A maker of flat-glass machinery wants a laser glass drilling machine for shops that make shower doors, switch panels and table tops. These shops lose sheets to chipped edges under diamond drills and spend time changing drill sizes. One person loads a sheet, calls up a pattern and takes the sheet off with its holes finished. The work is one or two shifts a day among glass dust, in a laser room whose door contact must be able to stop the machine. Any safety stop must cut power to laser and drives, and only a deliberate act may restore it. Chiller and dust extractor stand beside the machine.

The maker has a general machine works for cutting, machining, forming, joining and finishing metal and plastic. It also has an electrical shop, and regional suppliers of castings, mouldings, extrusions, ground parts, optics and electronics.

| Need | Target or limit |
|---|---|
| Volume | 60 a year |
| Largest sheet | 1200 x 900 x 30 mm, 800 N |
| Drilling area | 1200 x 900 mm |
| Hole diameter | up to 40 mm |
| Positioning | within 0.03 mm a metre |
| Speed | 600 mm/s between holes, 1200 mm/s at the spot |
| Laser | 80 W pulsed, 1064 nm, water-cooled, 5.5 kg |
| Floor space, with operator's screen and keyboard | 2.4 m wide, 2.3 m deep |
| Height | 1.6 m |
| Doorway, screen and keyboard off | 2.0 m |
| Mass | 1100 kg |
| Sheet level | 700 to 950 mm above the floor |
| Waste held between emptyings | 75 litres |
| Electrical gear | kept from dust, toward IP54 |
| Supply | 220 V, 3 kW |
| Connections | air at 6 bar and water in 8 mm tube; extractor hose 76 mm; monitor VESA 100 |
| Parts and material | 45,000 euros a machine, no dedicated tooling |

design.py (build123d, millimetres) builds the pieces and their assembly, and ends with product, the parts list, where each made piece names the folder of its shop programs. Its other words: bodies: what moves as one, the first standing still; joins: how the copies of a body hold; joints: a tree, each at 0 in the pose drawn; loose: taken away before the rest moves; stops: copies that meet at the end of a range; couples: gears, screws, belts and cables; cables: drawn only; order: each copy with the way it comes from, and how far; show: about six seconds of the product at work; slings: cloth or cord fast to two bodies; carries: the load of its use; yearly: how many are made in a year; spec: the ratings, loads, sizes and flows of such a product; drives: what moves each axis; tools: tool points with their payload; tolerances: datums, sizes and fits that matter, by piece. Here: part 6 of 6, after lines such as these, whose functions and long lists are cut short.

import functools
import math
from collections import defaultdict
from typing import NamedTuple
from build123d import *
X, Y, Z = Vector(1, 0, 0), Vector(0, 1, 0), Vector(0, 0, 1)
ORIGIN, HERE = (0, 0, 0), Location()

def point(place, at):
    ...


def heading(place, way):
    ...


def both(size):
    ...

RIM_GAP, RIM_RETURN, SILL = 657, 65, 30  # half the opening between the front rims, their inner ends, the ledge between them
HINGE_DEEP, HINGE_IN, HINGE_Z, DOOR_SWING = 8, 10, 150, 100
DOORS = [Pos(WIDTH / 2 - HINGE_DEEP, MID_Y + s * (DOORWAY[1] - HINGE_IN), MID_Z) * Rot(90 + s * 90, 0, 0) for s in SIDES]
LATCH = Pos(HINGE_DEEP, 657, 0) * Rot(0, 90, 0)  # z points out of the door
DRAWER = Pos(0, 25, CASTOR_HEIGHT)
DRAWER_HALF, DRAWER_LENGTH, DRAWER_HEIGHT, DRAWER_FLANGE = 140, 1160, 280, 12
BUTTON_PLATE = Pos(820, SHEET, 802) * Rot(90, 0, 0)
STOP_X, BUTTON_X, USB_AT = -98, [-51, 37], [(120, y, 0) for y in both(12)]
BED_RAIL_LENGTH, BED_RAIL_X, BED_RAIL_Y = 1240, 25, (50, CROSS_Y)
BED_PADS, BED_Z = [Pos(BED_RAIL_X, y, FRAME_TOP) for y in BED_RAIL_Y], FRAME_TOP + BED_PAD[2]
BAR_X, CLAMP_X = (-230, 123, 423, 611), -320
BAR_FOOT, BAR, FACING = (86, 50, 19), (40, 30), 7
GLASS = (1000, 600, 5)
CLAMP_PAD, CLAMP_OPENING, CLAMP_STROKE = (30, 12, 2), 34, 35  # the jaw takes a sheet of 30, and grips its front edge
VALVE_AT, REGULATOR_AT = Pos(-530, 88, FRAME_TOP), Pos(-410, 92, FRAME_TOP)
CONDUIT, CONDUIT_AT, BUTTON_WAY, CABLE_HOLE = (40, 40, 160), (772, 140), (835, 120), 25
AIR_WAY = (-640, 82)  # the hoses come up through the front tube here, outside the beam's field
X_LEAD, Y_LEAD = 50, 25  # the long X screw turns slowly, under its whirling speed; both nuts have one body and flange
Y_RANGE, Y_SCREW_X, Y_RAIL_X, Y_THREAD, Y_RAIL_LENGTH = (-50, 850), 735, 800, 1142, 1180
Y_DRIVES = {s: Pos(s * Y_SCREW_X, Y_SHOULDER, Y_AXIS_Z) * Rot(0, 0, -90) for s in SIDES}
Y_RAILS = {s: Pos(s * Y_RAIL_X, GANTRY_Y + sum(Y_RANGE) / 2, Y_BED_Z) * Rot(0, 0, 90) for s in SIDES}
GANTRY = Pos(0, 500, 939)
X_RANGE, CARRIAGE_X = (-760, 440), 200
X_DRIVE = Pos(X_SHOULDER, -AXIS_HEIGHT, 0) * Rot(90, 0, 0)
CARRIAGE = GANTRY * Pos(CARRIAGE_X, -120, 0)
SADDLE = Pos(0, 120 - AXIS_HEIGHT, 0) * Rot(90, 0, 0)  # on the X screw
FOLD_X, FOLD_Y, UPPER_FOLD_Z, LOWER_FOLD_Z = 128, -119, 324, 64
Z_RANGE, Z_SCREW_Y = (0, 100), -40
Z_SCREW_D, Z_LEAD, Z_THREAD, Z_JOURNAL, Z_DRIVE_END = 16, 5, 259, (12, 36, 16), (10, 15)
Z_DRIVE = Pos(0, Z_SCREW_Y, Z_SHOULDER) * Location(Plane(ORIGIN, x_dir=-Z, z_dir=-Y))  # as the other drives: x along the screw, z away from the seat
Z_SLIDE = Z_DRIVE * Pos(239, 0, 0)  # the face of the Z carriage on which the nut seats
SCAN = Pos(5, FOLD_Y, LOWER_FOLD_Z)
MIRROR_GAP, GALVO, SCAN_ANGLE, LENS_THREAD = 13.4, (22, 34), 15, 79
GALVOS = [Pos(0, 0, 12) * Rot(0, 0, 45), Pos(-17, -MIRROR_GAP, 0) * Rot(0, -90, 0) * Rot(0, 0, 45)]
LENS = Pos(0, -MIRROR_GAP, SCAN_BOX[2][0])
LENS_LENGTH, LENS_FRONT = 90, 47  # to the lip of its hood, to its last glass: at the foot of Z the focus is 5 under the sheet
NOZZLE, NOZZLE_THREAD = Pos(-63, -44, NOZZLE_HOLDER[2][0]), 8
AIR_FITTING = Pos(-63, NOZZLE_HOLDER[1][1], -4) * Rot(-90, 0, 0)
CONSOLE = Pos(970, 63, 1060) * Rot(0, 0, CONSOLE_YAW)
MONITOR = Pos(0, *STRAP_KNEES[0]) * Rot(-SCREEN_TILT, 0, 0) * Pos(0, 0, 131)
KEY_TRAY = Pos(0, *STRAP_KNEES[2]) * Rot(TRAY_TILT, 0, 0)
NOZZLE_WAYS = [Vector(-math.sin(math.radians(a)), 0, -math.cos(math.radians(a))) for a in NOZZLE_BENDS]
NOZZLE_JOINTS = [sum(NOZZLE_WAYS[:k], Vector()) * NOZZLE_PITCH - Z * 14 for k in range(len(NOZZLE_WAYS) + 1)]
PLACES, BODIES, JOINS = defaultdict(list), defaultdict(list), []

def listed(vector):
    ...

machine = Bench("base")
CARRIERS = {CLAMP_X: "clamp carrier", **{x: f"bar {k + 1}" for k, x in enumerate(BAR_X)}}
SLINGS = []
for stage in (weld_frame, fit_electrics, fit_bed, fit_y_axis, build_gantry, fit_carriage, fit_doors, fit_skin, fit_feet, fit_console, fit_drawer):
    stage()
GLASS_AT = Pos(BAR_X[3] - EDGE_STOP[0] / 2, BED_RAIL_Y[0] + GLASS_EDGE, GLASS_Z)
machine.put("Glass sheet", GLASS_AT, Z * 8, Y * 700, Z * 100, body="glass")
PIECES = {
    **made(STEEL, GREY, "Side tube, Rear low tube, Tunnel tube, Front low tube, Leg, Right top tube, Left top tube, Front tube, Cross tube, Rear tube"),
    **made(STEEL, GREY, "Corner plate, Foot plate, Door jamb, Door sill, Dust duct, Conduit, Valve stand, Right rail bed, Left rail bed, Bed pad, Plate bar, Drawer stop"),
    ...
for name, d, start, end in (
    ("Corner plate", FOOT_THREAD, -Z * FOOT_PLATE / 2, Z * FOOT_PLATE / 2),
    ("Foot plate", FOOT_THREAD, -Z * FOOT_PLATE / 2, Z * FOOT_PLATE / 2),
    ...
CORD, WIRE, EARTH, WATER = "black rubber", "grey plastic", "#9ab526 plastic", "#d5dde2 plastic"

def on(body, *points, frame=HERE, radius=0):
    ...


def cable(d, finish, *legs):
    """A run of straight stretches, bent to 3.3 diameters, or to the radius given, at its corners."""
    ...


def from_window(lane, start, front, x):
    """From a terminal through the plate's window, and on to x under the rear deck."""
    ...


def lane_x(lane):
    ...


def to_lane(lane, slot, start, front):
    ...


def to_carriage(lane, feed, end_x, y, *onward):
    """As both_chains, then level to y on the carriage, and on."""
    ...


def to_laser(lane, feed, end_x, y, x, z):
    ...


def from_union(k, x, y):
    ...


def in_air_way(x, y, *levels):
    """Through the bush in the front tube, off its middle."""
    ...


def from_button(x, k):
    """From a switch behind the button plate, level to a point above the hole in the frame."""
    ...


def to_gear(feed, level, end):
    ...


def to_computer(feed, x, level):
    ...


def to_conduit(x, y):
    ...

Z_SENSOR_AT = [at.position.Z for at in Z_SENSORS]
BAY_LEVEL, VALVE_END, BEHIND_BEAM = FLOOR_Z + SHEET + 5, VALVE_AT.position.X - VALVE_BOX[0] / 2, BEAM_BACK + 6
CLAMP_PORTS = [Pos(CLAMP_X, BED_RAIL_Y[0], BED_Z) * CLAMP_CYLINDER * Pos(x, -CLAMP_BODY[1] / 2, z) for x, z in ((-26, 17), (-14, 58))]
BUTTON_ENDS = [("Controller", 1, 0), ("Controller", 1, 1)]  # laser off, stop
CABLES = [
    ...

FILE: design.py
    cable(3.5, CORD, on("carriage", *((-58, y, z) for y, z in ((-36, Z_SENSOR_AT[0]), (-22, Z_SENSOR_AT[0]), (-22, Z_SENSOR_AT[1] - 3), (-36, Z_SENSOR_AT[1] - 3))), frame=CARRIAGE)),
    cable(
        7,
        CORD,
        to_carriage(*to_lane("Scanner", 2.5, ("Controller", 1, 9), 790), -35, 70, 20),
        on("carriage", (20, 70, 296), (55.5, 10, 296), (55.5, -80, 296), (66, -112, 230), frame=CARRIAGE),
        on("z slide", (86, -128, 170), (86, -128, 132), frame=CARRIAGE),
    ),
    cable(8, CORD, to_laser(*to_lane("Laser", 5.5, ("Laser supply", 1, 6), 868), -28, 345, 260, 21)),
    cable(3.5, CORD, to_laser(*to_lane("Interlock", 4.8, ("Safety relay", 1, 1), 845), -40, 353, 249, 21)),
    cable(8, WATER, to_laser("Water in", from_union(1, lane_x("Water in"), 1530), -64, 367, 317, 22)),
    cable(8, WATER, to_laser("Water out", from_union(2, lane_x("Water out"), 1550), -52, 356, 292, 22)),
    cable(7, "#e3c21c plastic", on("carriage", *((x, y, UPPER_FOLD_Z) for x, y in ((267, 308), (267, 385), (FOLD_X, 385), (FOLD_X, 229))), frame=CARRIAGE, radius=65)),  # the delivery fibre
    # Air; the supply reaches the regulator through the hollow valve stand
    cable(8, CORD, from_union(0, -520, 1500), on("base", (-600, 1300, BAY_LEVEL), (-600, 300, BAY_LEVEL)), in_air_way(3, -4, BAY_LEVEL, 771), on("base", (-435, AIR_WAY[1] - 4, 771))),
    cable(
        3.5,
        CORD,
        from_window(6.3, ("Board", "Valves"), 760, -590),
        on("base", (-615, 1400, BAY_LEVEL), (-615, 300, BAY_LEVEL)),
        in_air_way(4, 6, BAY_LEVEL, 825),
        on("base", (VALVE_END, AIR_WAY[1] + 6, 825)),
    ),
    cable(8, CORD, on("base", (-435, 92, 810), (-460, 92, 810))),
    *(
        cable(4, CORD, on("base", (-460, y, 852), (-440, y, 852), (-420, y - 20, 900)), on("clamp carrier", (-10, -24, 900 - port.position.Z), (0, -24, 0), ORIGIN, frame=port))
        for y, port in zip((110, 120), CLAMP_PORTS)
    ),
    cable(
        6,
        CORD,
        to_carriage("Air", on("base", (VALVE_END, AIR_WAY[1] + 4, 800)) + in_air_way(-5, 4, 800, BAY_LEVEL) + on("base", (lane_x("Air"), 300, BAY_LEVEL), (lane_x("Air"), 1565, BAY_LEVEL)), -90, 40),
        on("carriage", (-90, 40, 290), (-68, -12, 290), (-72, -12, 220), frame=CARRIAGE),
        on("z slide", (-66, -14, 110), (-58, -14, 60), (-58, -137, 60), frame=CARRIAGE),
    ),
    # Buttons and console
    cable(5, CORD, to_gear(from_button(STOP_X, 0), 626, ("Safety relay", 1))),
    *(cable(5, WIRE, to_gear(from_button(x, k + 1), 620 - 5 * k, end)) for k, (x, end) in enumerate(zip(BUTTON_X, BUTTON_ENDS))),
    cable(3.5, WIRE, to_gear(from_button(BUTTON_X[0] + 5, 5), 600, ("Contactor 2", -1, 1))),  # the emission lamp
    *(cable(3, CORD, to_computer(on("base", point(BUTTON_PLATE, (x, y, -24)), point(BUTTON_PLATE, (x, y, -90)), (BUTTON_WAY[0] + y / 7, BUTTON_WAY[1] + 8.5, 802 + y)), 830 + y, 300)) for x, y, _ in USB_AT),
    cable(3.5, CORD, to_computer(on("base", (-120, -41, 12), (-120, 10, 28), frame=CONSOLE * KEY_TRAY) + to_conduit(-6, -6), 700, 340)),
    cable(3, CORD, to_computer(on("base", (190, -67, 9), (190, -30, 24), (100, 10, 26), (-90, 10, 26), frame=CONSOLE * KEY_TRAY) + to_conduit(0, -8), 720, 340)),
    cable(6, CORD, to_computer(on("base", (-90, -14, -95), (-90, -14, -170), frame=CONSOLE * MONITOR) + on("base", (-66, 30, -20), frame=CONSOLE) + to_conduit(-4, 4), 740, 340)),
    cable(6, CORD, to_computer(on("base", (100, 0, -70), (100, 26, -70), frame=CONSOLE * MONITOR) + on("base", (100, 36, -105), (20, 24, -105), (-100, -8, -105), frame=CONSOLE) + to_conduit(5, 2), 760, 340)),
]


def spindle_joint(name, frame, on):
    return {"name": name, "type": "hinge", "on": on, "moves": name, "at": listed(frame.position), "axis": listed(heading(frame, X))}


def ball_screw_couple(spindle, joint, lead, axis, copy=1):
    return {"follows": spindle, "drive": joint, "ratio": 360 / lead, "between": [f"{axis} ball screw-{copy}", f"{axis} ball nut-{copy}"], "unit": True}


def carrier_joint(k):
    """A support bar or the clamp, set along the bed rails between its neighbours and locked by thumb screws."""
    places = [REGULATOR_AT.position.X + 25 - BAR_FOOT[0] / 2, *CARRIERS, RIM_GAP + BAR_FOOT[0] / 2]
    left, x, right = places[k : k + 3]
    span, name = [left - x + BAR_FOOT[0], right - x - BAR_FOOT[0]], CARRIERS[x]
    thumb_screw = next(copy for copy in BODIES[name] if copy.startswith("Thumb screw"))
    return {"name": name, "type": "slide", "on": "base", "moves": name, "at": [x, BED_RAIL_Y[0], BED_Z], "axis": [1, 0, 0], "range": span, "holds_by": [thumb_screw, "Bed rail-1"]}


def door_joints(frame, name, k):
    latch = frame * LATCH
    return [
        {"name": name, "type": "hinge", "on": "base", "moves": name, "at": listed(frame.position), "axis": listed(heading(frame, -Z)), "range": [0, DOOR_SWING], "after": {f"{name} latch": 90}, "holds_by": "hand"},
        {"name": f"{name} latch", "type": "hinge", "on": name, "moves": f"{name} latch", "at": listed(latch.position), "axis": listed(heading(latch, Z)), "range": [0, 90], "holds_by": [f"Latch lever-{k}", f"Latch barrel-{k}"]},
    ]


def mirror_joint(name, galvo):
    frame = CARRIAGE * SCAN * galvo
    return {"name": name, "type": "hinge", "on": "z slide", "moves": name, "at": listed(frame.position), "axis": listed(heading(frame, Z)), "range": list(both(SCAN_ANGLE))}


def thrust(newton_metres, lead):
    return round(0.9 * newton_metres * 2000 * math.pi / lead, -1)


AIR_BLAST = {
    "of": "air",
    "bar": 2,
    "in": listed(point(CARRIAGE * SCAN * AIR_FITTING, (0, 0, 15))),
    "out": listed(point(CARRIAGE * SCAN * NOZZLE, NOZZLE_JOINTS[-1] + NOZZLE_WAYS[-1] * 22)),
    "bore": 2,
}

REAMED_TOGETHER = [
    *([support, bed] for support in ("Motor bracket", "Tail support") for bed in ("Right rail bed", "Left rail bed", "X rail bed")),
    *(["Gantry foot", cheek] for cheek in ("Right cheek", "Left cheek")),
    *(["Carriage plate", other] for other in ("Saddle", "Z channel", "Shelf")),
    *(["Optics bulkhead", other] for other in ("Shelf", "Upper mirror housing")),
    *(["Slide plate", other] for other in ("Z carriage", "Head adapter")),
    ["Head adapter", "Lower mirror housing"],
]

product = {
    "name": "Laser glass drilling machine",
    "yearly": 60,
    "pieces": PIECES,
    "bodies": dict(BODIES),
    "joins": JOINS,
    "joints": [  # buttons, fan, castors and the drawer's handle move as sold, and have no joints here
        {"name": "y", "type": "slide", "on": "base", "moves": "gantry", "at": listed(Y_RAILS[1].position), "axis": [0, 1, 0], "range": list(Y_RANGE)},
        {"name": "x", "type": "slide", "on": "gantry", "moves": "carriage", "at": listed((CARRIAGE * SADDLE).position), "axis": [1, 0, 0], "range": list(X_RANGE)},
        {"name": "z", "type": "slide", "on": "carriage", "moves": "z slide", "at": listed((CARRIAGE * Z_SLIDE).position), "axis": [0, 0, 1], "range": list(Z_RANGE)},
        spindle_joint("right y screw", Y_DRIVES[1], "base"),
        spindle_joint("left y screw", Y_DRIVES[-1], "base"),
        spindle_joint("x screw", GANTRY * X_DRIVE, "gantry"),
        spindle_joint("z screw", CARRIAGE * Z_DRIVE, "carriage"),
        mirror_joint("first mirror", GALVOS[0]),
        mirror_joint("second mirror", GALVOS[1]),
        *(carrier_joint(k) for k in range(len(CARRIERS))),
        {"name": "clamp", "type": "slide", "on": "clamp carrier", "moves": "clamp", "at": listed(PLACES["Clamp rod"][0].position), "axis": [0, 0, -1], "range": [0, CLAMP_OPENING]},
        {"name": "glass", "type": "slide", "on": "bar 4", "moves": "glass", "at": listed(GLASS_AT.position), "axis": [0, 0, 1], "range": [0, 15], "loose": True},
        *door_joints(DOORS[0], "front door", 1),
        *door_joints(DOORS[1], "rear door", 2),
        {"name": "drawer", "type": "slide", "on": "base", "moves": "drawer", "at": listed(DRAWER.position), "axis": [0, -1, 0], "range": [0, DRAWER_LENGTH + 40], "loose": True},  # a trolley that rolls free on the floor
    ],
    "stops": [{"joint": "drawer", "at": 0, "between": ["Drawer pan-1", "Drawer magnet-1"]}],
    "couples": [
        ball_screw_couple("right y screw", "y", Y_LEAD, "Y"),
        ball_screw_couple("left y screw", "y", Y_LEAD, "Y", 2),
        ball_screw_couple("x screw", "x", -X_LEAD, "X"),
        ball_screw_couple("z screw", "z", Z_LEAD, "Z"),
    ],
    "drives": [
        {"joint": "y", "by": ["Servo-1", "Servo shaft-1"], "rated": 2 * thrust(2.4, Y_LEAD), "peak": 2 * thrust(7.2, Y_LEAD), "speed": 600},
        {"joint": "x", "by": ["Servo-3", "Servo shaft-3"], "rated": thrust(2.4, X_LEAD), "peak": thrust(7.2, X_LEAD), "speed": 600},
        {"joint": "z", "by": ["Z servo-1", "Z servo shaft-1"], "rated": thrust(1.27, Z_LEAD), "peak": thrust(3.8, Z_LEAD), "speed": 100, "brake": True},
        {"joint": "clamp", "by": ["Clamp cylinder-1", "Clamp rod-1"], "rated": 47, "peak": 47, "speed": 50},  # 2 bar on a bore of 20, less its rod
        {"joint": "first mirror", "by": ["Galvanometer-1", "First scan mirror-1"], "rated": 0.02, "peak": 0.08, "speed": 350},  # 1200 mm/s at the spot
        {"joint": "second mirror", "by": ["Galvanometer-2", "Second scan mirror-1"], "rated": 0.02, "peak": 0.08, "speed": 350},
    ],
    "tools": [{"on": "Lens glass-1", "at": listed(point(CARRIAGE * SCAN * LENS, (0, 0, -LENS_FRONT))), "payload_kg": 2}],  # the head lifts no work: this allows for a camera and range finder
    "slings": SLINGS,  # the bellows, and the drag chains, which roll over link by link
    "cables": CABLES,
    "order": machine.steps,
    "show": [
        {"move": {"clamp": CLAMP_OPENING - GLASS[2], "z": 70}, "seconds": 0.7},
        {"move": {"x": -740, "y": 800}, "seconds": 1.5},
        {"move": {"x": 150, "y": 250}, "seconds": 1.5},
        {"move": {"z": 7}, "seconds": 0.7},  # the focus is just above the sheet's underside, and climbs through it
        {"move": {"first mirror": 8, "second mirror": -8, "z": 9}, "seconds": 0.3},
        {"move": {"first mirror": -8, "second mirror": 8, "z": 11}, "seconds": 0.3},
        {"move": {"x": 0, "y": 0, "z": 0, "first mirror": 0, "second mirror": 0, "clamp": 0}, "seconds": 1},
    ],
    "tolerances": {"together": REAMED_TOGETHER},
    "carries": [{"on": [f"Bar facing-{k + 1}" for k in range(len(BAR_X))], "newtons": 800}],  # a sheet of 1200 x 900 x 30
    "spec": {"grams": 950000, "volts": 220, "watts": 3000, "mates": [["Console strap-1", "VESA 100"]], "flows": [AIR_BLAST]},
}
